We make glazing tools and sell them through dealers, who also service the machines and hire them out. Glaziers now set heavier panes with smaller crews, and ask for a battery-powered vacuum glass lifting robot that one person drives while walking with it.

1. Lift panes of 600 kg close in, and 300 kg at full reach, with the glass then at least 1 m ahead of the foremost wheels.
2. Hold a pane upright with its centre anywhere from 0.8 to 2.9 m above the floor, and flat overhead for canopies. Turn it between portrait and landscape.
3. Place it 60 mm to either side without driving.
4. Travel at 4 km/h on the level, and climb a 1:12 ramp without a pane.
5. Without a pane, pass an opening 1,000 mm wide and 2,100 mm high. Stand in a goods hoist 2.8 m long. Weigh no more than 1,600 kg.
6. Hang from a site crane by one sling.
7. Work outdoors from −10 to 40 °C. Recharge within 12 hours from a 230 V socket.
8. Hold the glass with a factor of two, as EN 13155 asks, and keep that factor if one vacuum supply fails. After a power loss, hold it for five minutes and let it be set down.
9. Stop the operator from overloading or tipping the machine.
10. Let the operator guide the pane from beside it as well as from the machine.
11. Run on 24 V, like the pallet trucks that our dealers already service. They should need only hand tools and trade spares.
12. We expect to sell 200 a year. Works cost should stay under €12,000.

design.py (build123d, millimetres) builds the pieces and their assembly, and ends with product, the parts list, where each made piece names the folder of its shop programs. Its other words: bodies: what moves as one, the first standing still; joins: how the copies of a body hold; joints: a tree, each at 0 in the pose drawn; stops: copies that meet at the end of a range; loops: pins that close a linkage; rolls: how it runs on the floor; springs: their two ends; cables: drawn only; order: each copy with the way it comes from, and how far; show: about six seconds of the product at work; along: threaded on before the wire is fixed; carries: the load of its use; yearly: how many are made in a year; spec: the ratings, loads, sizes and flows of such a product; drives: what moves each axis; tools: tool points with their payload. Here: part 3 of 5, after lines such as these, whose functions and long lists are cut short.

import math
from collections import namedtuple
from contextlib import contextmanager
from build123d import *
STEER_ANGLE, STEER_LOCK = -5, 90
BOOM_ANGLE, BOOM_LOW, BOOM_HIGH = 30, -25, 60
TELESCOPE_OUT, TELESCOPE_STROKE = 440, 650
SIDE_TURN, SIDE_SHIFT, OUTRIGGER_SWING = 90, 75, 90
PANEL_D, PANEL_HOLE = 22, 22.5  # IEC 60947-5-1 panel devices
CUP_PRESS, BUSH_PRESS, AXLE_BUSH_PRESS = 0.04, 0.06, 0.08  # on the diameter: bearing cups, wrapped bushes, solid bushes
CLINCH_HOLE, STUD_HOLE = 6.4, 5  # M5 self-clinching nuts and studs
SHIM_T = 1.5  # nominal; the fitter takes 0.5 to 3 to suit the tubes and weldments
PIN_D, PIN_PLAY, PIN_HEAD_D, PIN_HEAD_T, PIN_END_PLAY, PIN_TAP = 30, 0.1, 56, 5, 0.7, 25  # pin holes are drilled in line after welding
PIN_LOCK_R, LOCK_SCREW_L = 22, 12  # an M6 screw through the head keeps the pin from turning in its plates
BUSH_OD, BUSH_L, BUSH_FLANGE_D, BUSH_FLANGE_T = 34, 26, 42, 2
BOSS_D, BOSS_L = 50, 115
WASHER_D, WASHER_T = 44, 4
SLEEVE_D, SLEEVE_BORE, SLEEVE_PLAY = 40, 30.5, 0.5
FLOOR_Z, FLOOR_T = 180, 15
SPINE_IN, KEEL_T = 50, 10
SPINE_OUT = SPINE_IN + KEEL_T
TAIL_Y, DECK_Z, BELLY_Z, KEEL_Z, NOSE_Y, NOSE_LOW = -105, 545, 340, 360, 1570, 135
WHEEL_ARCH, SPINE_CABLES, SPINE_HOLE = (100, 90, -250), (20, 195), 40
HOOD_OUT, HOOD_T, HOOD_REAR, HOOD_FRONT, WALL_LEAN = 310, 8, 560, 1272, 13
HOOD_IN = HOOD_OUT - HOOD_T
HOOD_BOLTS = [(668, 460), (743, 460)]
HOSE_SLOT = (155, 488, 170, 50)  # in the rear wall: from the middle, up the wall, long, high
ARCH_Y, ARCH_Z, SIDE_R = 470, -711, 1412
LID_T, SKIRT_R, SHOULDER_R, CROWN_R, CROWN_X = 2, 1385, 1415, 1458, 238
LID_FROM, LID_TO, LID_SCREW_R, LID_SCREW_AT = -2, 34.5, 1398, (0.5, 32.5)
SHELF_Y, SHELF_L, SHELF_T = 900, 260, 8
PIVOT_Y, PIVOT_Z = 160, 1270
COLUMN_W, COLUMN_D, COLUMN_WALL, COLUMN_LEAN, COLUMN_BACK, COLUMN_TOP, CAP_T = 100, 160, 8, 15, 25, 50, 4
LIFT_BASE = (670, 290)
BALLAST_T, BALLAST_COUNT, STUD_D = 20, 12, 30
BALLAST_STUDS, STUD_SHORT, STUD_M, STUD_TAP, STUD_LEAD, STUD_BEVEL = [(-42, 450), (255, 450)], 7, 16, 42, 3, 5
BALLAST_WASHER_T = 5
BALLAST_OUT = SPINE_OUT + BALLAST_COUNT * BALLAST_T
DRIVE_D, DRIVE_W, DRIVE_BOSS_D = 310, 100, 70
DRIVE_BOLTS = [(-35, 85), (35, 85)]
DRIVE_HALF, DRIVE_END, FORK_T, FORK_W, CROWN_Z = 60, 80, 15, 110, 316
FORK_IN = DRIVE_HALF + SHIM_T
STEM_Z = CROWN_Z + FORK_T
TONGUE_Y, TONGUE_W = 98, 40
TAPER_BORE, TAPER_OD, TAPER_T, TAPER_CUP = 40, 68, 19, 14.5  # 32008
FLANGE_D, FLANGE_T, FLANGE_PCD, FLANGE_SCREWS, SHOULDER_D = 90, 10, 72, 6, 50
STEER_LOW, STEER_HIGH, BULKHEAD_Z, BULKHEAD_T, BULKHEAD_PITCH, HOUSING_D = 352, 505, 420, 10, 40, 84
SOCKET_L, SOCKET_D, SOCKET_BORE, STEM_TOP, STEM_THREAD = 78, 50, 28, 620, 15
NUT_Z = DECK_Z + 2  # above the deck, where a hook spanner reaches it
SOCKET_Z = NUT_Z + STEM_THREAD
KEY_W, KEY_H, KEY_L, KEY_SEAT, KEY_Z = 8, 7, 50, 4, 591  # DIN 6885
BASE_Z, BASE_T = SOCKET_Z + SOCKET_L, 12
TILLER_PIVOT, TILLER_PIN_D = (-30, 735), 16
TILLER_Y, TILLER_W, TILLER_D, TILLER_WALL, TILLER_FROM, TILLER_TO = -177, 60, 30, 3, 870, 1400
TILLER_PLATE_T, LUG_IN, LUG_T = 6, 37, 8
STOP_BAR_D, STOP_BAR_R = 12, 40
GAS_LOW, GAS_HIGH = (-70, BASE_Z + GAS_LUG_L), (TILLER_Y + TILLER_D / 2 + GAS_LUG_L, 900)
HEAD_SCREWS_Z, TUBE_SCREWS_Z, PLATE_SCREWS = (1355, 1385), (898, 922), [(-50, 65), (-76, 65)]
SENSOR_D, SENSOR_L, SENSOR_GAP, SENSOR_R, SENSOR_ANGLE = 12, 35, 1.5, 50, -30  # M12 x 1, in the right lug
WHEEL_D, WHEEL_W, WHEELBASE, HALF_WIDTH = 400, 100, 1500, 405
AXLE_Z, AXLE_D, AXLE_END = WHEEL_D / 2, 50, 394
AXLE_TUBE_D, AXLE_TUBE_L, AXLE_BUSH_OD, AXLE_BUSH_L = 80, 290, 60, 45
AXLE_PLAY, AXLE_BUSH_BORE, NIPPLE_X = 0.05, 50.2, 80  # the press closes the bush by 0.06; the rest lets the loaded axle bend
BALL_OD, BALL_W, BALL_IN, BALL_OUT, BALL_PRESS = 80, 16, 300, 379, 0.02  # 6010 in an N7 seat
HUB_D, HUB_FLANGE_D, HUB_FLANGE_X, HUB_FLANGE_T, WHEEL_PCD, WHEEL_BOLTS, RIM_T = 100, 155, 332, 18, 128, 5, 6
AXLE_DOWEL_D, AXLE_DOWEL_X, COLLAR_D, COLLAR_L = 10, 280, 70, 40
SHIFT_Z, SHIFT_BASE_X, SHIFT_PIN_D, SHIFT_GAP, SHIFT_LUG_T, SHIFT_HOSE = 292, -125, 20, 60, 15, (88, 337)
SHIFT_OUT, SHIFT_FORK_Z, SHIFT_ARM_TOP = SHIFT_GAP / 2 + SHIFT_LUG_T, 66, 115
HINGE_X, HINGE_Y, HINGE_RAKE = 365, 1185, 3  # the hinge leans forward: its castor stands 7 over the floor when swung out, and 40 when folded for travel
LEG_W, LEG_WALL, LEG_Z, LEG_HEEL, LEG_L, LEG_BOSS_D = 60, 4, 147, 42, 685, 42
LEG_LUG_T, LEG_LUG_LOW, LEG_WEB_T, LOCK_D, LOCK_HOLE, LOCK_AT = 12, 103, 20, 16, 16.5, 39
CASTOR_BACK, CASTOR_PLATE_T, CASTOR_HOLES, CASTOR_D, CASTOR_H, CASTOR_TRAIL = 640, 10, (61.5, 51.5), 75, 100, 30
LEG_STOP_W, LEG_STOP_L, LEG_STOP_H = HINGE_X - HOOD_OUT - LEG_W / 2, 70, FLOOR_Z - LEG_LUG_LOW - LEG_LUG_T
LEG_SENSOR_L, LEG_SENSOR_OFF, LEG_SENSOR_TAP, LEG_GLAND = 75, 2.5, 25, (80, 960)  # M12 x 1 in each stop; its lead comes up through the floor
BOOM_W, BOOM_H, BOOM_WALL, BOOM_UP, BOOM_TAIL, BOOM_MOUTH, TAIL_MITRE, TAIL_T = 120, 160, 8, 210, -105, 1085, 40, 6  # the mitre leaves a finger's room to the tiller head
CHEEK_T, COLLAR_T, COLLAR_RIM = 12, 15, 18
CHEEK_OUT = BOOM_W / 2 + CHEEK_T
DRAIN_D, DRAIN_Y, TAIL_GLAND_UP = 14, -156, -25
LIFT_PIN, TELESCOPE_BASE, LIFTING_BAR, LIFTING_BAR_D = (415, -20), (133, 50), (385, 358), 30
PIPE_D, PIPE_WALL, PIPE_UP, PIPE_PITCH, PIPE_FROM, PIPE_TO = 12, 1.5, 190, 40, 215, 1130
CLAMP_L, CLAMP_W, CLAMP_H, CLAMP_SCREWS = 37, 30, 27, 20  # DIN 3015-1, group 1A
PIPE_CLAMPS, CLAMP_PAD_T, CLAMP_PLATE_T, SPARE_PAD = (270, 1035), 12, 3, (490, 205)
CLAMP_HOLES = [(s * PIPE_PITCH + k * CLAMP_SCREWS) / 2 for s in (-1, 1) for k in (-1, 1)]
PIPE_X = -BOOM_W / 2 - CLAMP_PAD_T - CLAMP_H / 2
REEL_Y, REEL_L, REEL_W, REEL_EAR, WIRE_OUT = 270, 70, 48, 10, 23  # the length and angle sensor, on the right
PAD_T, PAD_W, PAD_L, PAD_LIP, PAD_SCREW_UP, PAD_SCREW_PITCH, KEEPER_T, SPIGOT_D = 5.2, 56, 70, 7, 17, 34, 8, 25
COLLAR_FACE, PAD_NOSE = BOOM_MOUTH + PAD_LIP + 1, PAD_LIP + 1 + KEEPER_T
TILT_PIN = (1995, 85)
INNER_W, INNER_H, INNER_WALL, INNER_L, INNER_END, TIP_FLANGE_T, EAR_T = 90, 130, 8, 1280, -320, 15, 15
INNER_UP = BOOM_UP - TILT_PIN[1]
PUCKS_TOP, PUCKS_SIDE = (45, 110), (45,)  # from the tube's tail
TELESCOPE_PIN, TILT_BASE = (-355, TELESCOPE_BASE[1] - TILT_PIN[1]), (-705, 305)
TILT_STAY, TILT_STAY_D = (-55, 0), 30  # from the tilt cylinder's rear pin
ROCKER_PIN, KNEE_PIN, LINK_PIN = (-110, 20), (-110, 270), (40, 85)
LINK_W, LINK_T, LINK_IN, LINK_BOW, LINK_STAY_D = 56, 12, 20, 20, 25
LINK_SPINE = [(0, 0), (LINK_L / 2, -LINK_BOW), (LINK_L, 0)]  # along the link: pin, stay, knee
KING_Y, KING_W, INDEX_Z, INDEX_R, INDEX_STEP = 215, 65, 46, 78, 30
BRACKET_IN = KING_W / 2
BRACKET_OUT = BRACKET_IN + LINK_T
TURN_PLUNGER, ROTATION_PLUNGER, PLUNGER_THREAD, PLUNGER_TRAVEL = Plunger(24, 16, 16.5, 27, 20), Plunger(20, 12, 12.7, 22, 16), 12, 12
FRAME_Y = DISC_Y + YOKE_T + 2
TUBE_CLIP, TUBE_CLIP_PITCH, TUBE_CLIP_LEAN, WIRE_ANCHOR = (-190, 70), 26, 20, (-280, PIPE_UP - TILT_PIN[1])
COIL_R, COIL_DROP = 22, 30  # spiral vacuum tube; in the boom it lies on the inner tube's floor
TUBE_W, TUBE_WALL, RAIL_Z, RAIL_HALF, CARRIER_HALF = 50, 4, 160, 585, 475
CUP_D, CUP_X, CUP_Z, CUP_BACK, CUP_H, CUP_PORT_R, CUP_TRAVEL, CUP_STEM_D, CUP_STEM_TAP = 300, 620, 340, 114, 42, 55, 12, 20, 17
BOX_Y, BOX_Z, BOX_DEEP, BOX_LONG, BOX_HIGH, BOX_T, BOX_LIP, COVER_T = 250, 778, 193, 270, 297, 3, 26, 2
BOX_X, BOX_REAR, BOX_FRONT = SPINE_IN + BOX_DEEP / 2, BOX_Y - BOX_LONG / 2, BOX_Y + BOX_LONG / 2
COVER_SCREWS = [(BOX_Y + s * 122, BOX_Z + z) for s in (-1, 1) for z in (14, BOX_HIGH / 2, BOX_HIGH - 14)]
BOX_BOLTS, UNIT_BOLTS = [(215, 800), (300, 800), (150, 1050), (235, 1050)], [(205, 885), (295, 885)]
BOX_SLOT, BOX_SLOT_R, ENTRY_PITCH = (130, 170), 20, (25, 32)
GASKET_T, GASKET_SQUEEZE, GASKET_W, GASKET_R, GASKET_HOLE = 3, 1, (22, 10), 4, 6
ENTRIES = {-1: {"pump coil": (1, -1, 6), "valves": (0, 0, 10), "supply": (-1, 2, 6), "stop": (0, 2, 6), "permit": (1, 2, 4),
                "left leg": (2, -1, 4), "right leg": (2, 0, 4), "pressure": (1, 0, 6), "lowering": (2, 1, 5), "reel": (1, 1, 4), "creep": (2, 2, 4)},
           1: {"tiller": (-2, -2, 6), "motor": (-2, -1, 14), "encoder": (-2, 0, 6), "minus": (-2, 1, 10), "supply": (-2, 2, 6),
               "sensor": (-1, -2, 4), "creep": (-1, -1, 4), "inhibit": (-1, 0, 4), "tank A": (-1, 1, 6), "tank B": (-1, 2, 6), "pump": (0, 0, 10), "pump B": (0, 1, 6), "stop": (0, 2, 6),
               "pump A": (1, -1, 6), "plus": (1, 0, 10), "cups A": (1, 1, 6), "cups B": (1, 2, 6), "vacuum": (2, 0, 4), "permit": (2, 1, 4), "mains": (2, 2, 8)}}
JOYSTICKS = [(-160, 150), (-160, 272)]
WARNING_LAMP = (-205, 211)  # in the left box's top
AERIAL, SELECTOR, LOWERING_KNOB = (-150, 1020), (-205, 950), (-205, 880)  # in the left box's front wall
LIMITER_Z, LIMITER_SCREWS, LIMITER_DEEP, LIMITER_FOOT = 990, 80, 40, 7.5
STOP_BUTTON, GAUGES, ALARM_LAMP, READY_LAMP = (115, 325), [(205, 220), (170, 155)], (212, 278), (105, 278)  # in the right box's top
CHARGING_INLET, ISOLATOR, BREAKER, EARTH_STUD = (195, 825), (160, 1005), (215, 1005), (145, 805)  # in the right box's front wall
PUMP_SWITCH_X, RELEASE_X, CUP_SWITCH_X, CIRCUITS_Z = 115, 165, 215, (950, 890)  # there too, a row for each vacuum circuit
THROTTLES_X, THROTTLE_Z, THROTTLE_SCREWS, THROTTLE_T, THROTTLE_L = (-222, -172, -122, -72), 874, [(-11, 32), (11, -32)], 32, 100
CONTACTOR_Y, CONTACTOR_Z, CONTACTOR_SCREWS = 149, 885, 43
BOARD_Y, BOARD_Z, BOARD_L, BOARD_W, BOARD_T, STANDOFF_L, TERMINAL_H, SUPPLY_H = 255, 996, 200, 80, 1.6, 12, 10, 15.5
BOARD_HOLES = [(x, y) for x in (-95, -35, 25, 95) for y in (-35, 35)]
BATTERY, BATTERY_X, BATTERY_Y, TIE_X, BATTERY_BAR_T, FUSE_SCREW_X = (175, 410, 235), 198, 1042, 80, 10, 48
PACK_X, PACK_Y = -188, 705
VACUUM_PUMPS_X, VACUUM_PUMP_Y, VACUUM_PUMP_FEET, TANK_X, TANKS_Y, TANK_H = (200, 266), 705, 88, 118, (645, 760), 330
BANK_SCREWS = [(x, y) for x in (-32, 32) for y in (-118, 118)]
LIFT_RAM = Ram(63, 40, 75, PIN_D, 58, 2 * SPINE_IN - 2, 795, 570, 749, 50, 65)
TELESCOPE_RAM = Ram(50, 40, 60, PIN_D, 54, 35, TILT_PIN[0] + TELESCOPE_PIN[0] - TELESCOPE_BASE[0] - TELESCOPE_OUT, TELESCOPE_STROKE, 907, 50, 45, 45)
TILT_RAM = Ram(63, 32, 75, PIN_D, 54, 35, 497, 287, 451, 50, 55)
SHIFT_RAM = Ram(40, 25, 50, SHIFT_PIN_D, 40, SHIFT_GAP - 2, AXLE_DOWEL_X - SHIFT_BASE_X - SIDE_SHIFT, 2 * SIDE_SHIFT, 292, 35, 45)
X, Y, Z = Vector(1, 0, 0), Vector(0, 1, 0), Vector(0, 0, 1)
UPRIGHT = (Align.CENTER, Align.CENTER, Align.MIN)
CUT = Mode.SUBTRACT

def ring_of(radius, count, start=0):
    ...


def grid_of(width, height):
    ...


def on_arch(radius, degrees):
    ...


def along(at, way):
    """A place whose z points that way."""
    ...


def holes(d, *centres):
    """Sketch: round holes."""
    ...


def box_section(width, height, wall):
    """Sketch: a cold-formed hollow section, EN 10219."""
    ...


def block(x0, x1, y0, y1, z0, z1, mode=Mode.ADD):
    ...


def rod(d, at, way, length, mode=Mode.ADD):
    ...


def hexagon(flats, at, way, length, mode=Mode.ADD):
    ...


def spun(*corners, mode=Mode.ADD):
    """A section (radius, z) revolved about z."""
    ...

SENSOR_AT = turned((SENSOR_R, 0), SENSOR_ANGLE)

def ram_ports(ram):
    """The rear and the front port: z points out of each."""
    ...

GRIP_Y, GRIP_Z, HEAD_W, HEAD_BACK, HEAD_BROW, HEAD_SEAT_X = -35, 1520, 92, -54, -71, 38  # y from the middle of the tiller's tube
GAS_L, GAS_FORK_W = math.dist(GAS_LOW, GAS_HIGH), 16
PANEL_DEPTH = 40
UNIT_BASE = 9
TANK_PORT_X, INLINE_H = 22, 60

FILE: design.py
def bush(bore, d, length, flange, thick):
    """The flange stands on z = 0, the rest points down."""
    r = d / 2
    with BuildPart() as p:
        spun((bore / 2, thick - length), (r - 0.5, thick - length), (r, thick - length + 1), (r, 0), (flange / 2, 0), (flange / 2, thick), (bore / 2, thick))
    return p.part


def make_flanged_bush():
    return bush(PIN_D, BUSH_OD + BUSH_PRESS, BUSH_L, BUSH_FLANGE_D, BUSH_FLANGE_T)


def washer(bore, d, thick):
    with BuildPart() as p:
        Cylinder(d / 2, thick, align=UPRIGHT)
        Hole(bore / 2)
    return p.part


def make_link_bush():
    return washer(PIN_D, BUSH_OD + BUSH_PRESS, LINK_T)


def make_retaining_washer():
    return washer(13.5, WASHER_D, WASHER_T)


def make_ballast_washer():
    return washer(17.5, 56, BALLAST_WASHER_T)


def make_stem_washer():
    return washer(8.4, 24, 2)


def plunger_body(size):
    with BuildPart() as p:
        rod(size.d, (0, 0, 0), -Z, PLUNGER_THREAD)
        hexagon(size.flats, (0, 0, 0), Z, size.high)
        Hole(size.pin / 2 + 0.03)
    return p.part

def plunger_pin(size):
    r, tip, knob = size.pin / 2, -PLUNGER_THREAD - PLUNGER_TRAVEL, size.high
    with BuildPart() as p:
        spun((0, tip), (r - 1, tip), (r, tip + 1), (r, knob), (r + 3, knob), (r + 2, knob + 10, 6), (r + 8, knob + 17, 2), (r + 7, knob + 26, 5), (0, knob + 26))
    return p.part


def make_plunger_body():
    return plunger_body(ROTATION_PLUNGER)


def make_plunger_pin():
    return plunger_pin(ROTATION_PLUNGER)


def make_turn_plunger_body():
    return plunger_body(TURN_PLUNGER)


def make_turn_plunger_pin():
    return plunger_pin(TURN_PLUNGER)


GREASE_NIPPLE_D = 6  # thread, major diameter
GREASE_NIPPLE_DEEP = 5.5  # length of the thread
GREASE_NIPPLE_AF = 7  # hexagon, across flats
GREASE_NIPPLE_BODY = 3  # height of the hexagon
GREASE_NIPPLE_ANGLE = 0  # the head's lean from the thread's axis
GREASE_NIPPLE_Z = 3  # height at which the head's axis leaves the thread's
GREASE_NIPPLE_OUT = 0  # along the head's axis to its foot
GREASE_NIPPLE_HEAD = 6.5  # diameter of the head's bead, which the coupler grips


def make_grease_nipple():
    lean = math.radians(GREASE_NIPPLE_ANGLE)
    along = (math.sin(lean), 0, math.cos(lean))
    with BuildPart() as nipple:
        Cylinder(GREASE_NIPPLE_D / 2, GREASE_NIPPLE_DEEP, align=(Align.CENTER, Align.CENTER, Align.MAX))
        chamfer(nipple.edges().group_by(Axis.Z)[0], 0.6)
        with BuildSketch():
            RegularPolygon(GREASE_NIPPLE_AF / 2, 6, major_radius=False, rotation=30)  # a flat faces +x
        extrude(amount=GREASE_NIPPLE_BODY)
        with BuildSketch(Plane(origin=(0, 0, GREASE_NIPPLE_Z), x_dir=(along[2], 0, -along[0]), z_dir=(0, -1, 0))):  # half the head
            f = GREASE_NIPPLE_OUT
            Polygon((0, 0), (3, 0), (3, f), (2.45, f + 1.4), (2.45, f + 2.8), (GREASE_NIPPLE_HEAD / 2, f + 3.8), (GREASE_NIPPLE_HEAD / 2, f + 4.9), (1.6, f + 7.5), (0, f + 7.5), align=None)
        revolve(axis=Axis((0, 0, GREASE_NIPPLE_Z), along))
        with Locations(Plane(origin=(0, 0, GREASE_NIPPLE_Z), x_dir=(along[2], 0, -along[0]), z_dir=along).offset(GREASE_NIPPLE_OUT + 7.5)):
            Cylinder(1, 1, mode=Mode.SUBTRACT)
            with Locations((0, 0, -0.9)):
                Sphere(0.9)  # the ball that closes it
        with Locations((0, 0, -GREASE_NIPPLE_DEEP)):
            Cylinder(1.25, GREASE_NIPPLE_DEEP + GREASE_NIPPLE_Z, align=(Align.CENTER, Align.CENTER, Align.MIN), mode=Mode.SUBTRACT)
    return nipple.part


def make_lock_pin():  # the detent ball at its tip is left off
    r, tip = LOCK_D / 2, LEG_LUG_LOW - FLOOR_Z - LEG_LUG_T - 11
    with BuildPart() as p:
        spun((0, tip), (r - 1, tip), (r, tip + 2), (r, 0), (11, 0), (7, 6), (7, 11), (13, 15), (13, 19), (0, 19))
    return p.part


def make_parallel_key():
    with BuildPart() as p:
        with BuildSketch(Plane.YZ):
            SlotOverall(KEY_L, KEY_W, rotation=90)
        extrude(amount=KEY_H)
    return p.part


def make_axle_dowel():  # a slotted spring pin as fitted; free, it is 10.5 to 10.8 across
    with BuildPart() as p:
        Cylinder(AXLE_DOWEL_D / 2, COLLAR_D, align=UPRIGHT)
        chamfer(p.edges().filter_by(GeomType.CIRCLE), 1)
        Hole(AXLE_DOWEL_D / 2 - 2)
        block(-0.6, 0.6, 0, AXLE_DOWEL_D, 0, COLLAR_D, CUT)
    return p.part


def make_tube_plug():  # its ribs lie flat
    with BuildPart() as p:
        with BuildSketch():
            RectangleRounded(TUBE_W, TUBE_W, 2 * TUBE_WALL)
        extrude(amount=3)
        with BuildSketch():
            box_section(TUBE_W - 2 * TUBE_WALL, TUBE_W - 2 * TUBE_WALL, 2)
        extrude(amount=-14)
    return p.part


def make_board_standoff():
    return washer(3, 4.2, STANDOFF_L)


SCREW_HEADS = {("ISO4017", 8): (13, 5.3), ("ISO4017", 10): (16, 6.4), ("ISO4017", 12): (18, 7.5), ("ISO4017", 16): (24, 10),
               ("ISO4762", 3): (5.5, 3, 2.5), ("ISO4762", 5): (8.5, 5, 4), ("ISO4762", 6): (10, 6, 5), ("ISO4762", 8): (13, 8, 6), ("ISO4762", 12): (18, 12, 10),
               ("ISO7380", 5): (9.5, 2.75, 3), ("ISO7380", 6): (10.5, 3.3, 4), ("ISO7380", 8): (14, 4.4, 5)}


def make_screw(size):
    kind, thread = size.split()[:2]
    d, length = map(int, thread[1:].split("x"))
    across, high, *key = SCREW_HEADS[kind, d]
    with BuildPart() as p:
        rod(d, (0, 0, 0), -Z, length)
        if kind == "ISO4017":
            hexagon(across, (0, 0, 0), Z, high)
        else:
            spun((0, 0), (across / 2, 0), (across / 2, high, 0.8 * high if kind == "ISO7380" else 0.4), (0, high))
            hexagon(key[0], (0, 0, high), -Z, 0.55 * high, CUT)
    return p.part


def nut(d, flats, high):
    with BuildPart() as p:
        hexagon(flats, (0, 0, 0), Z, high)
        Hole(d / 2)
    return p.part


def grommet(width, height, radius, wall):
    """Rubber edging round an opening in a wall that stands on z = 0."""
    with BuildPart() as p:
        for z, grow, thick in ((-2, 4, 2), (0, 0, wall), (wall, 4, 2)):
            with BuildSketch(Plane.XY.offset(z)):
                for more, mode in ((grow, Mode.ADD), (-2, CUT)):
                    if 2 * radius < height:
                        RectangleRounded(width + 2 * more, height + 2 * more, radius + more, mode=mode)
                    elif width > height:
                        SlotOverall(width + 2 * more, height + 2 * more, mode=mode)
                    else:
                        Circle(radius + more, mode=mode)
            extrude(amount=thick)
    return p.part


def entry_plate(side):
    """It snaps into the box's floor; each cable is pushed through a membrane that seals and grips it."""
    with BuildPart() as p:
        add(grommet(*BOX_SLOT, BOX_SLOT_R, BOX_T))
        with BuildSketch():
            RectangleRounded(*BOX_SLOT, BOX_SLOT_R)
            for i, j, d in ENTRIES[side].values():
                holes(d + 0.2, (side * i * ENTRY_PITCH[0], j * ENTRY_PITCH[1]))
        extrude(amount=BOX_T)
    return p.part


def make_left_entry_plate():
    return entry_plate(-1)


def make_right_entry_plate():
    return entry_plate(1)


def make_hood_grommet():
    return grommet(*HOSE_SLOT[2:], HOSE_SLOT[3] / 2, HOOD_T)


def make_deck_grommet():
    return grommet(SPINE_HOLE, SPINE_HOLE, SPINE_HOLE / 2, KEEL_T)


def lock_nut(d, flats, high, insert):
    with BuildPart() as p:
        hexagon(flats, (0, 0, 0), Z, high)
        rod(flats - 1, (0, 0, high), Z, insert)
        Hole(d / 2)
    return p.part


def make_small_lock_nut():
    return lock_nut(5, 8, 4.7, 1.5)


def make_gas_spring_nut():
    return lock_nut(6, 10, 5.2, 1.8)


def make_clinch_nut():
    with BuildPart() as p:
        spun((2.5, -0.9), (CLINCH_HOLE / 2, -0.9), (CLINCH_HOLE / 2, 0), (4.35, 0), (4.35, 2), (2.5, 2))
    return p.part


def make_clinch_stud():
    with BuildPart() as p:
        Cylinder(STUD_HOLE / 2, 20, align=UPRIGHT)
    return p.part


def make_tiller_nut():
    return nut(12, 18, 14.4)


def make_shift_nut():
    return lock_nut(16, 24, 14.8, 4.8)


def make_sensor_nut():
    return nut(SENSOR_D, 17, 4)


def make_panel_nut():
    return nut(PANEL_D, 27, 3)


BATTERY_BOLT_L = 260


def make_battery_bolt():
    with BuildPart() as p:
        rod(10, (0, 0, 0), -Z, BATTERY_BOLT_L)
        hexagon(17, (0, 0, 0), Z, 6.4)
    return p.part


def shoulder_screw(d, grip, head, high, key, thread_d, thread_l):  # ISO 7379
    with BuildPart() as p:
        rod(head, (0, 0, 0), Z, high)
        rod(d - 0.04, (0, 0, 0), -Z, grip)
        rod(thread_d, (0, 0, -grip), -Z, thread_l)
        hexagon(key, (0, 0, high), -Z, 6, CUT)
    return p.part


def make_tiller_screw():
    return shoulder_screw(TILLER_PIN_D, 2 * (LUG_IN + LUG_T), 24, 11, 8, 12, 18)


def make_shift_screw():
    return shoulder_screw(SHIFT_PIN_D, 2 * SHIFT_OUT, 30, 14, 10, 16, 22)


GAS_SCREW_D = 8  # shoulder diameter, h8
GAS_SCREW_L = 16  # shoulder length, +0.25 / 0
GAS_SCREW_M = 6  # thread, major diameter
GAS_SCREW_PITCH = 1  # thread pitch
GAS_SCREW_B = 11  # thread length below the shoulder, neck included
GAS_SCREW_NECK = 4.58  # neck diameter between thread and shoulder
GAS_SCREW_NECKW = 2.6  # neck length, without thread
GAS_SCREW_RELIEF = 2  # grinding relief under the head, where the shoulder doesn't guide
GAS_SCREW_HEAD = 13  # head diameter
GAS_SCREW_K = 5.5  # head height
GAS_SCREW_HEX = 4  # hexagon socket, across flats
GAS_SCREW_SOCKET = 3.3  # socket depth


def make_gas_spring_screw():
    down = (Align.CENTER, Align.CENTER, Align.MAX)
    with BuildPart() as screw:
        with Locations((0, 0, GAS_SCREW_L + GAS_SCREW_K)):
            Cylinder(GAS_SCREW_HEAD / 2, GAS_SCREW_K, align=down)
        chamfer(screw.edges().group_by(Axis.Z)[-1], 0.04 * GAS_SCREW_HEAD)
        with BuildSketch(Plane.XY.offset(GAS_SCREW_L + GAS_SCREW_K)):
            RegularPolygon(GAS_SCREW_HEX / 2, 6, major_radius=False)
        extrude(amount=-GAS_SCREW_SOCKET, mode=Mode.SUBTRACT)
        with Locations((0, 0, GAS_SCREW_L)):
            Cylinder(0.47 * GAS_SCREW_D, GAS_SCREW_RELIEF, align=down)
        with Locations((0, 0, GAS_SCREW_L - GAS_SCREW_RELIEF)):
            Cylinder(GAS_SCREW_D / 2, GAS_SCREW_L - GAS_SCREW_RELIEF, align=down)  # the ground shoulder
        chamfer(screw.edges().group_by(Axis.Z)[0], 0.03 * GAS_SCREW_D)
        Cylinder(GAS_SCREW_NECK / 2, GAS_SCREW_NECKW, align=down)
        with Locations((0, 0, -GAS_SCREW_NECKW)):
            Cylinder(GAS_SCREW_M / 2, GAS_SCREW_B - GAS_SCREW_NECKW, align=down)  # the thread, at its major diameter
        chamfer(screw.edges().group_by(Axis.Z)[0], 0.6 * GAS_SCREW_PITCH)
    return screw.part

# ---------------------------------------------------------------- assembly plan: where each copy sits, what holds it, and how it goes in

PLACES, BODIES, JOINS, ORDER = {}, {"chassis": []}, [], []
BENCHES = [ORDER]


def step(names, way, travel, then=()):
    words = {} if way is None else {"from": list(way), "travel": travel} if not then else {"path": [list(way * travel), *map(list, then)]}
    BENCHES[-1].append({"put": names, **words})


@contextmanager
def group(name, way, travel, then=()):
    """What is put inside is built on a bench, and then comes to its place from that way."""
    BENCHES.append([])
    yield
    ORDER.append({"group": name, "steps": BENCHES.pop()})
    step(["@" + name], way, travel, then)


class Link:
    """A body of the robot and the frame in which its pieces are placed."""

    def __init__(self, body, frame=Location()):
        self.body, self.frame = body, frame
        BODIES.setdefault(body, [])

    def point(self, *at):
        return list((self.frame * Pos(*at)).position)

    def way(self, way):
        return Vector(self.point(way)) - self.frame.position

    def copy(self, piece, place=Location()):
        PLACES.setdefault(piece, []).append(self.frame * place)
        name = f"{piece}-{len(PLACES[piece])}"
        BODIES[self.body].append(name)
        return name

    def put(self, piece, place=Location(), way=None, travel=60, then=(), **joins):
        name = self.copy(piece, place)
        step([name], None if way is None else self.way(way), travel, [self.way(move) for move in then])
        for how, others in joins.items():
            JOINS.extend([name, other, how] for other in ([others] if isinstance(others, str) else others))
        return name

    def each(self, piece, points, way, travel=30, then=(), **joins):
        """Screws, nuts and the like: their z points the way they come from, or, with a negative travel, away from it."""
        names = [self.copy(piece, along(at, way)) for at in points]
        step(names, self.way(way) * math.copysign(1, travel), abs(travel), [self.way(move) for move in then])
        JOINS.extend([name, other, how] for how, other in joins.items() for name in names)
        return names

    def pin(self, piece, at, half, way=X, lock=Z):
        """A pin and its lock screw from one side, its washer and bolt from the other."""
        at = Vector(at)
        self.put(piece, Location(Plane(at + way * half, lock, way)), way, 2 * half + 3)
        self.each("Lock screw, thread lock", [at + way * (half + PIN_HEAD_T) + lock * PIN_LOCK_R], way, 15)
        self.retain(at - way * (half + PIN_END_PLAY), -way)

    def retain(self, at, way, washer="Retaining washer", bolt="Retaining bolt, thread lock", travel=28, thick=WASHER_T):
        self.each(washer, [at], way, 10)
        self.each(bolt, [Vector(at) + way * thick], way, travel)

    def sleeves(self, piece, ram, at, way):
        for s in SIDES:
            self.put(piece, along((s * (ram.eye_w + SLEEVE_PLAY) / 2, *at), s * X), way, 70)

    def bushes(self, host, at, half, way):
        for s in SIDES:
            self.each("Flanged bush", [Vector(at) + way * s * half], way * s, 30, press=host)

    def plates(self, piece, inner, thick, at=(0, 0), travel=40, **joins):
        """A left and a right plate, from the sides."""
        return [self.put(piece, Pos(inner if s > 0 else -inner - thick, *at), s * X, travel, **joins) for s in SIDES]


def unit(way, travel, *parts):
    """The parts of one bought unit go in together: (link, piece, place)."""
    names = [link.copy(piece, place) for link, piece, place in parts]
    step(names, None if way is None else parts[0][0].way(way), travel)
    return names


def taper_bearing(housing, shaft, host, back, way):
    """back: where the outer ring seats; way: toward the inner ring's back. The shaft link shares the housing's axis."""
    place = housing.frame * along(back, way)
    outer, _ = unit(way, 60, (housing, "Taper bearing outer ring", along(back, way)), (shaft, "Taper bearing inner ring", shaft.frame.inverse() * place))
    JOINS.append([outer, host, "press"])


def aimed(start, end):
    """In the y-z plane: y runs from start to end."""
    return Pos(0, *start) * Rot(math.degrees(math.atan2(end[1] - start[1], end[0] - start[0])), 0, 0)


def cylinder(name, ram, frame, length, way, travel):
    barrel, rod_ = Link(f"{name.lower()} barrel", frame), Link(f"{name.lower()} rod", frame)
    unit(way, travel, (barrel, f"{name} barrel", Location()), (rod_, f"{name} rod", Pos(0, length - ram.closed, 0)))
    return barrel, rod_


def port(ram, end, turn=0):
    return ram_ports(ram)[end] * Rot(0, 0, turn)


def gas_bolt(link, y):
    link.each("Gas spring screw", [(GAS_FORK_W / 2, y, 0)], -X, 30)
    link.each("Gas spring nut", [(GAS_FORK_W / 2, y, 0)], X, 15)


def cup_elbow(turn):
    return Pos(CUP_PORT_R, 0, CUP_BACK) * Rot(0, 0, turn) * Rot(180, 0, 0)


SIDES, SIDE_NAME = (-1, 1), {-1: "left", 1: "right"}
LEG_HINGES = {s: Pos(s * HINGE_X, HINGE_Y, LEG_Z) * Rot(-HINGE_RAKE, 0, 0) * Pos(0, 0, -LEG_Z) for s in SIDES}
LEVEL, UPSIDE = Location(Plane((0, 0, 0), -Z, X)), Rot(0, 180, 0)
chassis = Link("chassis")
column = Link("chassis", Pos(0, PIVOT_Y, PIVOT_Z) * Rot(COLUMN_LEAN, 0, 0))
steering = Link("steering", Rot(0, 0, STEER_ANGLE))
tiller = Link("tiller", steering.frame)
drive_wheel = Link("drive wheel", steering.frame)
axle = Link("axle", Pos(0, WHEELBASE, AXLE_Z))
boom = Link("boom", Pos(0, PIVOT_Y, PIVOT_Z) * Rot(BOOM_ANGLE, 0, 0))
inner = Link("inner boom", boom.frame * Pos(0, *TILT_PIN))
rocker, link, bracket = Link("rocker", inner.frame), Link("link", inner.frame * aimed(LINK_PIN, KNEE_PIN)), Link("bracket", inner.frame)
swivel = Link("swivel", inner.frame * Pos(0, KING_Y, 0))
frame = Link("cup frame", swivel.frame * Pos(0, FRAME_Y, 0))

# Chassis weldment (MIG)
floor = chassis.put("Floor plate", Pos(0, 0, FLOOR_Z - FLOOR_T))


def keel_with_studs(s):
    with group(f"{SIDE_NAME[s]} keel", Z if s < 0 else X, 420 if s < 0 else 330):
        keel = chassis.put("Keel", Pos(SPINE_IN if s > 0 else -SPINE_OUT, 0, 0), weld=floor)
        chassis.each("Ballast stud", [(s * SPINE_IN, *at) for at in BALLAST_STUDS], s * X, 20, weld=keel)
    return keel


left_keel = keel_with_studs(-1)
with group("column", X, 400):
    column_tube = column.put("Column", weld=[floor, left_keel])
    column_boss = column.put("Pivot boss", Rot(0, 90, 0), X, 120, weld=column_tube)
    column.put("Column cap", Pos(0, -COLUMN_BACK, COLUMN_TOP), Z, weld=column_tube)
with group("steering head", X, 150):
    housing = chassis.put("Steering housing", Pos(0, 0, BULKHEAD_Z))
    bulkheads = [chassis.put("Steering bulkhead", Pos(0, 0, BULKHEAD_Z + k * BULKHEAD_PITCH), Z, 100, weld=[housing, left_keel]) for k in (0, 1)]
tongue = chassis.put("Stop bulkhead", Pos(0, TONGUE_Y + KEEL_T, BELLY_Z), X, 120, weld=left_keel)
right_keel = keel_with_studs(1)
keels = [left_keel, right_keel]
JOINS.extend([right_keel, other, "weld"] for other in (column_tube, *bulkheads, tongue))
chassis.put("Spine end", Pos(0, TAIL_Y + KEEL_T, BELLY_Z), -Y, weld=keels)
spine_top = chassis.put("Spine top", Pos(0, 0, DECK_Z - KEEL_T), -Y, 400, weld=[*keels, "Spine end-1"])
axle_tube = chassis.put("Axle tube", Pos(0, WHEELBASE, AXLE_Z) * LEVEL, X, 300, weld=keels)
for s in SIDES:
    chassis.put("Shift lug", Pos(SHIFT_BASE_X, WHEELBASE + s * (SHIFT_OUT - SHIFT_LUG_T / 2), SHIFT_Z), -X, 120, weld=left_keel)
chassis.put("Nose cap", Pos(0, NOSE_Y, KEEL_Z), (Y + Z).normalized(), 400, weld=keels)
chassis.put("Valve shelf", Pos(0, SHELF_Y, KEEL_Z), Z, weld=keels)
for s in SIDES:
    chassis.put("Battery tray", Pos(s * BATTERY_X, BATTERY_Y, FLOOR_Z), Z, 200, weld=floor)
hood_sides = chassis.plates("Hood side", HOOD_IN, HOOD_T, weld=floor)
rear_wall = Link("chassis", Pos(0, HOOD_REAR, FLOOR_Z) * Rot(WALL_LEAN, 0, 0))
slotted_wall = rear_wall.put("Hood rear wall", way=Z, travel=620, weld=[*hood_sides, *keels])
chassis.put("Hood front wall", Pos(0, HOOD_FRONT, FLOOR_Z), Z, 350, weld=[*hood_sides, floor])
for s, side in zip(SIDES, hood_sides):
    hinge, foot = Link("chassis", LEG_HINGES[s]), LEG_LUG_LOW + LEG_LUG_T
    flip = Location() if s > 0 else Pos(0, 0, LEG_LUG_T) * UPSIDE
    web = hinge.put("Leg web", Pos(s * (HOOD_OUT - HINGE_X - 5 - LEG_WEB_T / 2), 0, foot), -Z, weld=floor)
    lower = hinge.put("Lower leg lug", Pos(0, 0, LEG_LUG_LOW) * flip, -Z, weld=web)
    stop = hinge.put("Leg stop", Pos(-s * (LEG_W + LEG_STOP_W) / 2, -(LEG_W + LEG_STOP_L) / 2, foot + LEG_STOP_H / 2) * (Location() if s > 0 else UPSIDE), s * X, 120, weld=[lower, floor])
    hinge.put("Upper leg lug", Pos(0, 0, FLOOR_Z) * flip, s * X, 130, weld=[stop, side])
chassis.put("Deck grommet", Pos(*SPINE_CABLES, DECK_Z - KEEL_T), Z, 20, snap=spine_top)
for s in SIDES:
    rear_wall.put("Hood grommet", Pos(s * HOSE_SLOT[0], HOOD_T, HOSE_SLOT[1]) * Rot(90, 0, 0), Y, 20, then=[150 * Z], snap=slotted_wall)
column.bushes(column_boss, (0, 0, 0), BOSS_L / 2, X)
for s in SIDES:
    chassis.each("Axle bush", [(s * AXLE_TUBE_L / 2, WHEELBASE, AXLE_Z)], s * X, 55, press=axle_tube)
chassis.each("Grease nipple", [(NIPPLE_X, WHEELBASE + AXLE_TUBE_D / 2, AXLE_Z)], Y, 10)

# Steering
taper_bearing(chassis, steering, housing, (0, 0, STEER_LOW + TAPER_T), -Z)
taper_bearing(chassis, steering, housing, (0, 0, STEER_HIGH - TAPER_T), Z)
with group("drive fork", -Z, 320):
    crown = steering.put("Fork crown", Pos(0, 0, CROWN_Z))
    steering.plates("Fork leg", FORK_IN, FORK_T, (0, DRIVE_D / 2), weld=crown)
    steering.put("Steering stem", Pos(0, 0, STEM_Z), Z, 20)
    steering.each("Flange screw, thread lock", [(*at, STEM_Z + FLANGE_T) for at in ring_of(FLANGE_PCD / 2, FLANGE_SCREWS)], Z)
    hub, spin = Pos(0, 0, DRIVE_D / 2), along((0, 0, DRIVE_D / 2), X)
    unit(-Z, 200, (steering, "Drive gearbox", hub), (steering, "Drive motor", hub), (steering, "Drive brake", hub), (drive_wheel, "Drive rim", spin), (drive_wheel, "Drive tyre", spin))
    for s in SIDES:
        steering.put("Fork shim", Pos(s * (DRIVE_HALF + SHIM_T / 2) - SHIM_T / 2, 0, DRIVE_D / 2), Y, FORK_W)
        steering.each("Drive screw, thread lock", [(s * (FORK_IN + FORK_T), y, DRIVE_D / 2 + z) for y, z in DRIVE_BOLTS], s * X, 110)
steering.each("Stem spacer", [(0, 0, STEER_HIGH)], Z, 130)
steering.each("Bearing nut", [(0, 0, NUT_Z)], Z, 90)
steering.put("Parallel key", Pos(SOCKET_BORE / 2 - KEY_SEAT, 0, KEY_Z), X, 20)
chassis.put("Steering bellows", Pos(0, 0, DECK_Z), Z, 100)
with group("tiller base", Z, 110):
    socket = steering.put("Tiller socket", Pos(0, 0, SOCKET_Z))
    base = steering.put("Tiller base", Pos(0, 0, BASE_Z - BASE_T), Z, weld=socket)
    steering.put("Gas spring lug", Pos(0, *GAS_LOW), Z, weld=base)
    tiller_lugs = steering.plates("Tiller lug", LUG_IN, LUG_T, TILLER_PIVOT, weld=base)
    steering.put("Tiller stop bar", along((0, TILLER_PIVOT[0], TILLER_PIVOT[1] - STOP_BAR_R), X), X, 100, weld=tiller_lugs)
steering.retain((0, 0, BASE_Z), Z, bolt="Stem bolt, thread lock", travel=55)
with group("tiller", Z, 150):
    tiller_tube = tiller.put("Tiller tube", Pos(0, TILLER_Y, TILLER_FROM))
    tiller.plates("Tiller plate", TILLER_W / 2, TILLER_PLATE_T, TILLER_PIVOT, weld=tiller_tube)
    tiller.put("Gas spring lug", Pos(0, *GAS_HIGH) * Rot(-90, 0, 0), Y, weld=tiller_tube)
    gas_tube, gas_rod = (Link(name, steering.frame * aimed(GAS_LOW, GAS_HIGH)) for name in ("gas spring tube", "gas spring rod"))
    unit(-Y, 40, (gas_tube, "Gas spring tube", Location()), (gas_rod, "Gas spring rod", Location()))
    gas_bolt(gas_tube, GAS_L)
    unit(Z, 80, *[(tiller, piece, Pos(0, TILLER_Y, 0)) for piece in ("Tiller head", "Tiller head cover", "Travel butterfly", "Belly button")])
    tiller.each("Head screw", [(HEAD_SEAT_X, TILLER_Y, z) for z in HEAD_SCREWS_Z], X, 90)
steering.each("Tiller screw", [(-LUG_IN - LUG_T, *TILLER_PIVOT)], -X, 115)
steering.each("Tiller nut", [(LUG_IN + LUG_T, *TILLER_PIVOT)], X)
gas_bolt(gas_rod, 0)
SENSOR = Vector(TILLER_W / 2 + TILLER_PLATE_T + SENSOR_GAP, TILLER_PIVOT[0] + SENSOR_AT[0], TILLER_PIVOT[1] + SENSOR_AT[1])
steering.each("Tiller sensor", [SENSOR], X, 12)
steering.each("Sensor nut", [(LUG_IN + LUG_T, SENSOR.Y, SENSOR.Z)], X, SENSOR_L)
# These screws hold the tiller cable's clips, which are left off
tiller.each("Cover screw", [(0, TILLER_Y - TILLER_D / 2, z) for z in TUBE_SCREWS_Z], -Y, 15)
for s in SIDES:
    tiller.each("Cover screw", [(s * (TILLER_W / 2 + TILLER_PLATE_T), TILLER_PIVOT[0] + y, TILLER_PIVOT[1] + z) for y, z in PLATE_SCREWS], s * X, 15)

# Front axle and side shift
axle.put("Front axle", way=X, travel=600)
axle.put("Axle collar", Pos(-AXLE_DOWEL_X, 0, 0) * Rot(0, -90, 0), -X, 150)
axle.put("Shift arm", Pos(AXLE_DOWEL_X, 0, 0), X, 150)
axle.each("Axle dowel", [(s * AXLE_DOWEL_X, -COLLAR_D / 2, 0) for s in SIDES], Y, 90, press="Front axle-1")
shift_frame = Pos(SHIFT_BASE_X, WHEELBASE, SHIFT_Z) * Rot(0, 0, -90)
shift_barrel, shift_rod = Link("chassis", shift_frame), Link("axle", shift_frame)
unit(-Y, 480, (shift_barrel, "Shift barrel", Location()), (shift_rod, "Shift rod", Pos(0, SIDE_SHIFT, 0)))
for end, y in ((shift_barrel, 0), (shift_rod, SHIFT_RAM.closed + SIDE_SHIFT)):
    end.each("Shift screw", [(-SHIFT_OUT, y, 0)], -X, 2 * SHIFT_OUT + 25)
    end.each("Shift nut", [(SHIFT_OUT, y, 0)], X)
SHIFT_PORTS = [port(SHIFT_RAM, end, -90) for end in (0, 1)]
for place in SHIFT_PORTS:
    shift_barrel.put("Banjo fitting", place, Z, 20)
for s in SIDES:
    wheel = Link(f"{SIDE_NAME[s]} wheel", axle.frame * along((0, 0, 0), s * X))
    shaft = Link("axle", wheel.frame)
    with group(f"{SIDE_NAME[s]} hub", s * X, 110):
        wheel_hub = wheel.put("Wheel hub", Pos(0, 0, BALL_IN))
        for at, way in ((BALL_IN, -Z), (BALL_OUT, Z)):
            outer, _ = unit(way, 25, (wheel, "Wheel bearing outer ring", Pos(0, 0, at)), (shaft, "Wheel bearing inner ring", Pos(0, 0, at)))
            JOINS.append([outer, wheel_hub, "press"])
            if at == BALL_IN:
                shaft.put("Bearing spacer", Pos(0, 0, BALL_IN + BALL_W), Z, 90)
    shaft.retain((0, 0, BALL_OUT + BALL_W), Z, "Axle end plate")
    unit(Z, 120, *[(wheel, piece, Pos(0, 0, HALF_WIDTH - WHEEL_W)) for piece in ("Front rim", "Front tyre")])
    wheel.each("Retaining bolt, thread lock", [(*at, HUB_FLANGE_X + HUB_FLANGE_T + RIM_T) for at in ring_of(WHEEL_PCD / 2, WHEEL_BOLTS)], Z)

# Ballast
for s in SIDES:
    for k in range(BALLAST_COUNT):
        chassis.put("Ballast plate", Pos(s * (SPINE_OUT + (k + 0.5) * BALLAST_T) - BALLAST_T / 2, 0, 0), s * X, BALLAST_OUT + 50 - SPINE_OUT - k * BALLAST_T)
    for at in BALLAST_STUDS:
        chassis.retain((s * BALLAST_OUT, *at), s * X, "Ballast washer", "Ballast bolt, thread lock", 50, BALLAST_WASHER_T)

# Outriggers
CASTOR_Z = LEG_Z - LEG_W / 2 - CASTOR_PLATE_T
LEG_SENSORS = {s: Link("chassis", LEG_HINGES[s] * Pos(s * (LEG_SENSOR_OFF - (LEG_W + LEG_STOP_W) / 2), -LEG_W / 2, FLOOR_Z - LEG_STOP_H / 2)) for s in SIDES}
for s in SIDES:
    LEG_SENSORS[s].each("Leg sensor", [(0, -SENSOR_GAP, 0)], -Y, LEG_SENSOR_L)
    LEG_SENSORS[s].each("Sensor nut", [(0, -LEG_STOP_L, 0)], -Y, 15)
    chassis.each("Cable gland", [(s * LEG_GLAND[0], LEG_GLAND[1], FLOOR_Z)], Z, 15)
    leg, fork, roller, lock = (Link(f"{SIDE_NAME[s]} {name}", LEG_HINGES[s]) for name in ("outrigger", "castor fork", "castor wheel", "lock pin"))
    with group(f"{SIDE_NAME[s]} outrigger", s * X, 120):
        tube = leg.put("Outrigger leg", Pos(0, 0, LEG_Z))
        leg.put("Leg cap", Pos(0, -LEG_L, LEG_Z), -Y, weld=tube)
        leg.put("Castor pad", Pos(0, -CASTOR_BACK, CASTOR_Z), -Z, weld=tube)
        eye = leg.put("Leg boss", Pos(0, 0, LEG_Z), Z, LEG_W + 5, weld=tube)
        leg.bushes(eye, (0, 0, LEG_Z), LEG_W / 2, Z)
        seat = Pos(0, -CASTOR_BACK, CASTOR_Z)
        unit(-Z, 30, (leg, "Castor plate", seat), (fork, "Castor fork", seat), (roller, "Castor wheel", seat * along((0, -CASTOR_TRAIL, CASTOR_D / 2 - CASTOR_H), X)))
        leg.each("Short cap screw, thread lock", [(x, y - CASTOR_BACK, CASTOR_Z - 4) for x, y in grid_of(*CASTOR_HOLES)], -Z, 15)
    Link("chassis", LEG_HINGES[s]).pin("Short pin", (0, 0, LEG_LUG_LOW + BRACKET_OUT), BRACKET_OUT, -Z, Y)
    lock.put("Lock pin", Pos(s * LOCK_AT, -LOCK_AT, FLOOR_Z + LEG_LUG_T), Z, 105)

# Lift cylinder
LIFT_TOP = boom.point(0, *LIFT_PIN)[1:]
lift_barrel, lift_rod = cylinder("Lift", LIFT_RAM, aimed(LIFT_BASE, LIFT_TOP) * Rot(0, 180, 0), math.dist(LIFT_BASE, LIFT_TOP), Y, 600)
chassis.pin("Middle pin", (0, *LIFT_BASE), SPINE_OUT)
lift_barrel.put("Holding valve", port(LIFT_RAM, 0), Z, 12)
lift_barrel.put("Banjo fitting", port(LIFT_RAM, 1, 180), Z, 20)

# Under the hood
pack = Pos(PACK_X, PACK_Y, FLOOR_Z)
chassis.put("Power unit", pack, Z, 560)
chassis.each("Hood bolt, thread lock", [(-HOOD_OUT, *at) for at in HOOD_BOLTS], -X)
BANK_Z = KEEL_Z + SHELF_T
chassis.put("Valve bank", Pos(0, SHELF_Y, BANK_Z), Z, 350)
chassis.each("Flange screw, thread lock", [(x, SHELF_Y + y, BANK_Z + 12) for x, y in BANK_SCREWS], Z)
for x in VACUUM_PUMPS_X:
    chassis.put("Vacuum pump", Pos(x, VACUUM_PUMP_Y, FLOOR_Z), Z, 560)
    chassis.each("Pad screw, thread lock", [(x, VACUUM_PUMP_Y + s * VACUUM_PUMP_FEET, FLOOR_Z + 5) for s in SIDES], Z)
for y in TANKS_Y:
    chassis.put("Vacuum tank", Pos(TANK_X, y, FLOOR_Z), Z, 560)
    chassis.each("Check valve", [(TANK_X + TANK_PORT_X, y, FLOOR_Z + TANK_H)], Z)
    chassis.each("Vacuum filter", [(TANK_X - TANK_PORT_X, y, FLOOR_Z + TANK_H)], Z)
chassis.put("Charger", Pos(HOOD_IN, PACK_Y, HOOD_BOLTS[0][1]), Z, 330)
chassis.each("Hood bolt, thread lock", [(HOOD_OUT, *at) for at in HOOD_BOLTS], X)
BAR_Z = FLOOR_Z + BATTERY[2]
for s in SIDES:
    chassis.put("Tray liner", Pos(s * BATTERY_X, BATTERY_Y, FLOOR_Z), Z, 520, glue=f"Battery tray-{(s + 3) // 2}")
    chassis.put("Battery", Pos(s * BATTERY_X, BATTERY_Y, FLOOR_Z), Z, 520)
chassis.put("Battery bar", Pos(0, BATTERY_Y, BAR_Z), Z, 250)
chassis.each("Battery bolt", [(s * TIE_X, BATTERY_Y, BAR_Z + BATTERY_BAR_T) for s in SIDES], Z, 280)
chassis.put("Main fuse", Pos(0, BATTERY_Y, BAR_Z + BATTERY_BAR_T), Z)
chassis.each("Cover screw", [(s * FUSE_SCREW_X, BATTERY_Y, BAR_Z + BATTERY_BAR_T + 4) for s in SIDES], Z)
with group("lid", Z, 340):
    arch = Link("chassis", Pos(0, ARCH_Y, ARCH_Z))
    lid = arch.put("Lid top")
    for s in SIDES:
        shoulder = arch.put("Lid shoulder", Rot(-(LID_FROM + LID_TO) / 2, 0, 0) * Rot(0, 0, 90 - 90 * s), s * X, 30, weld=lid)
        arch.put("Lid skirt", Pos(HOOD_OUT if s > 0 else -HOOD_OUT - LID_T, 0, 0), s * X, 30, weld=shoulder)
for s in SIDES:
    chassis.each("Lid screw", [(s * (HOOD_OUT + LID_T), *on_arch(LID_SCREW_R, a)) for a in LID_SCREW_AT], s * X)

# Boxes
def panel_device(piece, at, way, thick, then=()):
    chassis.each(piece, [at], way, PANEL_DEPTH + 5)
    chassis.each("Panel nut", [Vector(at) - way * thick], -way, PANEL_DEPTH, then)


BOX_TOP, BOX_WALL, COVER_X = BOX_Z + BOX_HIGH + BOX_T, SPINE_IN + BOX_T, SPINE_IN + BOX_DEEP + GASKET_T - GASKET_SQUEEZE + COVER_T
BOARD_X = SPINE_IN + STANDOFF_L
for s in SIDES:
    name = SIDE_NAME[s].title()
    with group(f"{SIDE_NAME[s]} box", s * X, 300):
        shell = chassis.put(f"{name} box shell", Pos(s * SPINE_IN, BOX_Y, BOX_Z))
        chassis.put(f"{name} box top", Pos(s * BOX_X, BOX_Y, BOX_Z + BOX_HIGH), Z, weld=shell)
        chassis.put("Box bottom", Pos(s * BOX_X, BOX_Y, BOX_Z - BOX_T), -Z, weld=shell)
        for k in SIDES:
            chassis.each("Clinch nut", [(s * (SPINE_IN + BOX_DEEP - BOX_T), y, z) for y, z in COVER_SCREWS if k * (y - BOX_Y) > 0], -s * X, 10, then=[-k * 30 * Y, s * 40 * X], press=shell)
        if s > 0:
            chassis.each("Clinch stud", [(SPINE_IN, CONTACTOR_Y, CONTACTOR_Z + k * CONTACTOR_SCREWS) for k in SIDES], X, -25, press=shell)
            chassis.each("Clinch stud", [(EARTH_STUD[0], BOX_FRONT, EARTH_STUD[1])], -Y, -25, press=shell)
            chassis.each("Board standoff", [(BOARD_X, BOARD_Y + y, BOARD_Z + z) for y, z in BOARD_HOLES], -X, 20, press=shell)
        else:
            chassis.each("Clinch stud", [(-SPINE_IN, BOX_Y + k * LIMITER_SCREWS, LIMITER_Z) for k in SIDES], -X, -25, press=shell)
    chassis.each("Short cap screw, thread lock", [(s * BOX_WALL, *at) for at in BOX_BOLTS], s * X)
    chassis.put("Traction controller" if s > 0 else "Radio receiver", Pos(s * BOX_WALL, (UNIT_BOLTS[0][0] + UNIT_BOLTS[1][0]) / 2, UNIT_BOLTS[0][1]) * Location(Plane((0, 0, 0), s * Y, s * X)), s * X, 200)
    chassis.each("Flange screw, thread lock", [(s * (BOX_WALL + UNIT_BASE), *at) for at in UNIT_BOLTS], s * X, 70)
chassis.put("Load limiter", Pos(-BOX_WALL, BOX_Y, LIMITER_Z) * Location(Plane((0, 0, 0), Y, -X)), -X, 200)
chassis.each("Small lock nut", [(-BOX_WALL - LIMITER_FOOT, BOX_Y + s * LIMITER_SCREWS, LIMITER_Z) for s in SIDES], -X, 200)
for at in JOYSTICKS:
    panel_device("Joystick", (*at, BOX_TOP), Z, BOX_T, [40 * Y, -150 * X])
panel_device("Warning lamp", (*WARNING_LAMP, BOX_TOP), Z, BOX_T)
for piece, (x, z) in (("Aerial", AERIAL), ("Mode selector", SELECTOR), ("Lowering knob", LOWERING_KNOB)):
    panel_device(piece, (x, BOX_FRONT, z), Y, BOX_T)
THROTTLE_Y = BOX_REAR - THROTTLE_T / 2
for x in THROTTLES_X:
    chassis.put("Throttle valve", Pos(x, BOX_REAR, THROTTLE_Z), -Y, 40)
    chassis.each("Throttle screw", [(x + dx, BOX_REAR - THROTTLE_T, THROTTLE_Z + dz) for dx, dz in THROTTLE_SCREWS], -Y, 45)
    chassis.each("Small lock nut", [(x + dx, BOX_REAR + BOX_T, THROTTLE_Z + dz) for dx, dz in THROTTLE_SCREWS], Y, 30, then=[(-COVER_X - 40 - x) * X])
    for s in SIDES:
        chassis.each("Hose end", [(x, THROTTLE_Y, THROTTLE_Z + s * THROTTLE_L / 2)], s * Z, 15)
wall = Location(Plane((0, 0, 0), Y, X))
chassis.put("Main contactor", Pos(BOX_WALL, CONTACTOR_Y, CONTACTOR_Z) * wall, X, 70, then=[20 * Y, 150 * X])
chassis.each("Small lock nut", [(BOX_WALL + 7.5, CONTACTOR_Y, CONTACTOR_Z + s * CONTACTOR_SCREWS) for s in SIDES], X, 200)
chassis.each("Small lock nut", [(EARTH_STUD[0], BOX_FRONT - BOX_T, EARTH_STUD[1])], -Y, 40, then=[170 * X])
chassis.put("Vacuum board", Pos(BOARD_X, BOARD_Y, BOARD_Z) * wall, X, 200)
chassis.each("Board screw", [(BOARD_X + BOARD_T, BOARD_Y + y, BOARD_Z + z) for y, z in BOARD_HOLES], X, 200)
for piece, (x, z) in (("Charging inlet", CHARGING_INLET), ("Control breaker", BREAKER), ("Battery isolator", ISOLATOR)):
    panel_device(piece, (x, BOX_FRONT, z), Y, BOX_T)
for z in CIRCUITS_Z:
    for piece, x in (("Vacuum switch", PUMP_SWITCH_X), ("Release valve", RELEASE_X), ("Vacuum switch", CUP_SWITCH_X)):
        panel_device(piece, (x, BOX_FRONT, z), Y, BOX_T)
for piece, at in (("Emergency stop", STOP_BUTTON), ("Ready lamp", READY_LAMP), ("Alarm lamp", ALARM_LAMP), *[("Vacuum gauge", at) for at in GAUGES]):
    panel_device(piece, (*at, BOX_TOP), Z, BOX_T)
for k, s in enumerate(SIDES, 1):
    chassis.put(f"{SIDE_NAME[s].title()} entry plate", Pos(s * BOX_X, BOX_Y, BOX_Z - BOX_T), -Z, 20, snap=f"Box bottom-{k}")
for s in SIDES:
    with group(f"{SIDE_NAME[s]} cover", s * X, 60):
        cover = chassis.put(f"{SIDE_NAME[s].title()} box cover", Pos(s * (COVER_X - COVER_T / 2) - COVER_T / 2, BOX_Y, BOX_Z + BOX_HIGH / 2))
        chassis.put("Cover gasket", Pos(s * (COVER_X - COVER_T - GASKET_T / 2), BOX_Y, BOX_Z + BOX_HIGH / 2), -s * X, 20, glue=cover)
for s in SIDES:
    chassis.each("Cover screw", [(s * COVER_X, *at) for at in COVER_SCREWS], s * X)

# Boom
with group("boom", Z, 600):
    boom_tube = boom.put("Boom tube", Pos(0, 0, BOOM_UP))
    tail = Link("boom", boom.frame * Pos(0, BOOM_TAIL, BOOM_UP) * Rot(-TAIL_MITRE, 0, 0))
    boom.put("Boom tail", boom.frame.inverse() * tail.frame, -Y, weld=boom_tube)
    boom.put("Boom collar", Pos(0, COLLAR_FACE, BOOM_UP), Y, 30, weld=boom_tube)
    boom.plates("Boom cheek", BOOM_W / 2, CHEEK_T, weld=boom_tube)
    boom.plates("Lift lug", BOOM_W / 2, CHEEK_T, LIFT_PIN, weld=boom_tube)
    ears = boom.plates("Lifting ear", BOOM_W / 2, CHEEK_T, LIFTING_BAR, weld=boom_tube)
    boom.put("Lifting bar", along((0, *LIFTING_BAR), X), X, 150, weld=ears)
    seats = {(s, y): Link("boom", boom.frame * Location(Plane((s * BOOM_W / 2, y, PIPE_UP), s * Y, s * X))) for s, y in (*[(-1, y) for y in PIPE_CLAMPS], (1, REEL_Y))}
    for seat in seats.values():
        seat.put("Clamp pad", way=Z, weld=boom_tube)
    boom.put("Clamp pad", Location(Plane((-BOOM_W / 2, *SPARE_PAD), Z, -X)), -X, weld=boom_tube)
    # The wear pads and their tracks, in the boom tube and on the inner tube, run in waterproof PTFE grease
    with group("inner boom", boom.way(Y), INNER_L - TELESCOPE_OUT):
        inner_tube = inner.put("Inner tube", Pos(0, INNER_END, INNER_UP))
        tip = inner.put("Tip flange", Pos(0, INNER_END, INNER_UP), Y, weld=inner_tube)
        inner.plates("Tip cheek", BOOM_W / 2, CHEEK_T, weld=tip)
        tilt_ears = inner.plates("Tilt ear", INNER_W / 2, EAR_T, TILT_BASE, weld=[inner_tube, tip])
        inner.put("Tilt stay", Pos(0, *TILT_BASE) * along((0, *TILT_STAY), X), X, 130, weld=tilt_ears)
        inner.plates("Telescope lug", INNER_W / 2, EAR_T, TELESCOPE_PIN, weld=[inner_tube, tip])
        for s in SIDES:
            for piece, out in (("Tail shim", 0), ("Tail pad", SHIM_T)):
                inner.each(piece, [(0, INNER_END - INNER_L + y, INNER_UP + s * (INNER_H / 2 + out)) for y in PUCKS_TOP], s * Z, 15)
                inner.each(piece, [(s * (INNER_W / 2 + out), INNER_END - INNER_L + y, INNER_UP) for y in PUCKS_SIDE], s * X, 15)
    for turn, half in ((0, BOOM_H / 2), (90, BOOM_W / 2), (180, BOOM_H / 2), (270, BOOM_W / 2)):
        wall = Link("boom", boom.frame * Pos(0, BOOM_MOUTH, BOOM_UP) * Rot(0, turn, 0) * Pos(0, 0, half - BOOM_WALL))
        with group(f"mouth pad {turn}", wall.way(Y), PAD_L + 15, [wall.way(200 * Z)]):
            wall.put("Mouth pad", Pos(0, 0, -SHIM_T))
            wall.put("Mouth shim", Pos(0, 0, -SHIM_T), Z, 12)
        wall.put("Pad keeper", Pos(0, COLLAR_FACE - BOOM_MOUTH, 0), Y, 5, then=[200 * Z])
        wall.each("Pad screw, thread lock", [(s * PAD_SCREW_PITCH / 2, COLLAR_FACE - BOOM_MOUTH + KEEPER_T, PAD_SCREW_UP) for s in SIDES], Y, 25, then=[200 * Z])
    telescope_barrel, telescope_rod = cylinder("Telescope", TELESCOPE_RAM, boom.frame * Pos(0, *TELESCOPE_BASE) * Rot(0, 180, 0), TELESCOPE_RAM.closed + TELESCOPE_OUT, Z, 200)
    boom.sleeves("Long sleeve", TELESCOPE_RAM, TELESCOPE_BASE, -Z)
    boom.pin("Long pin", (0, *TELESCOPE_BASE), CHEEK_OUT)
    inner.sleeves("Middle sleeve", TELESCOPE_RAM, TELESCOPE_PIN, -Z)
    inner.pin("Middle pin", (0, *TELESCOPE_PIN), SPINE_OUT)
    TELESCOPE_PORTS = [port(TELESCOPE_RAM, 0, -90), port(TELESCOPE_RAM, 1, 180)]
    for place in TELESCOPE_PORTS:
        telescope_barrel.put("Banjo fitting", place, place.z_axis.direction, 20)
    clamps = {}
    for y in PIPE_CLAMPS:
        seat = seats[-1, y]
        for k in SIDES:
            clamps[y, k] = seat.put("Pipe clamp", Pos(0, k * PIPE_PITCH / 2, CLAMP_PAD_T), Z, 20)
        seat.put("Clamp plate", Pos(0, 0, CLAMP_PAD_T + CLAMP_H), Z, 20)
        seat.each("Clamp screw", [(0, v, CLAMP_PAD_T + CLAMP_H + CLAMP_PLATE_T) for v in CLAMP_HOLES], Z, 45)
    reel = seats[1, REEL_Y]
    reel.put("Boom sensor", Pos(0, 0, CLAMP_PAD_T), Z, 20)
    reel.each("Pad screw, thread lock", [(0, v, CLAMP_PAD_T + REEL_EAR) for v in (CLAMP_HOLES[0], CLAMP_HOLES[-1])], Z, 60)
    inner.each("Wire anchor", [(CHEEK_OUT, *WIRE_ANCHOR)], X, 15)
    # The spiral tubes' tails are drawn through the tail plate and the tip flange as the inner boom goes in; the glands then grip them
    tail.each("Cable gland", [(s * COIL_R, -TAIL_T, TAIL_GLAND_UP) for s in SIDES], -Y, 15)
    inner.each("Cable gland", [(s * COIL_R, INNER_END + TIP_FLANGE_T, INNER_UP - COIL_DROP) for s in SIDES], Y, 15)
    clip = Link("inner boom", inner.frame * Pos(CHEEK_OUT, *TUBE_CLIP) * Rot(TUBE_CLIP_LEAN, 0, 0) * Location(Plane((0, 0, 0), Y, X)))
    clip.put("Tube clip", way=Z, travel=20)
    clip.each("Lid screw", [(0, 0, 3)], Z, 25)
    for s in SIDES:
        up = PIPE_UP + s * PIPE_PITCH / 2
        pipe = boom.put("Oil pipe", along((PIPE_X, PIPE_FROM, up), Y), -Y, PIPE_TO - PIPE_FROM, clamp=[clamps[y, s] for y in PIPE_CLAMPS])
        boom.each("Pipe union", [(PIPE_X, PIPE_FROM, up)], -Y, 20, crimp=pipe)
        boom.each("Pipe union", [(PIPE_X, PIPE_TO, up)], Y, 20, crimp=pipe)
boom.pin("Long pin", (0, 0, 0), CHEEK_OUT)
boom.sleeves("Short sleeve", LIFT_RAM, LIFT_PIN, (Y - Z).normalized())
boom.pin("Long pin", (0, *LIFT_PIN), CHEEK_OUT)

# Tilt linkage
with group("rocker", inner.way(Z), 220):
    boss = rocker.put("Pivot boss", along((0, *ROCKER_PIN), X))
    rocker.plates("Rocker plate", BRACKET_IN, LINK_T, ROCKER_PIN, weld=boss)
    rocker.bushes(boss, (0, *ROCKER_PIN), BOSS_L / 2, X)
inner.pin("Long pin", (0, *ROCKER_PIN), CHEEK_OUT)
with group("bracket", inner.way(Y), 150):
    king_block = bracket.put("Kingpin block", Pos(0, KING_Y, 0))
    sides = bracket.plates("Bracket plate", BRACKET_IN, LINK_T, weld=king_block)
    boss = bracket.put("Pivot boss", along((0, 0, 0), X), X, 120, weld=sides)
    bracket.put("Index plate", Pos(0, KING_Y, INDEX_Z), Z, 30, weld=sides)
    bracket.bushes(boss, (0, 0, 0), BOSS_L / 2, X)
    bracket.bushes(king_block, (0, KING_Y, 0), BOSS_L / 2, Z)
inner.pin("Long pin", (0, 0, 0), CHEEK_OUT)
with group("link", inner.way(Y + Z).normalized(), 120):
    stay = link.put("Link stay", along((0, *LINK_SPINE[1]), X))
    for s, plate in zip(SIDES, link.plates("Link plate", LINK_IN, LINK_T, weld=stay)):
        link.each("Link bush", [(s * LINK_IN, *at) for at in LINK_SPINE[::2]], s * X, 20, press=plate)
bracket.pin("Short pin", (0, *LINK_PIN), BRACKET_OUT, -X, -Z)
tilt_barrel, tilt_rod = cylinder("Tilt", TILT_RAM, inner.frame * aimed(TILT_BASE, KNEE_PIN), math.dist(TILT_BASE, KNEE_PIN), Z, 120)
inner.sleeves("Middle sleeve", TILT_RAM, TILT_BASE, Z)
inner.pin("Middle pin", (0, *TILT_BASE), SPINE_OUT)
rocker.pin("Short pin", (0, *KNEE_PIN), BRACKET_OUT, X, -Z)
TILT_PORTS = [port(TILT_RAM, end, 90) for end in (0, 1)]
for place in TILT_PORTS:
    tilt_barrel.put("Tilt holding valve", place, Z, 20)
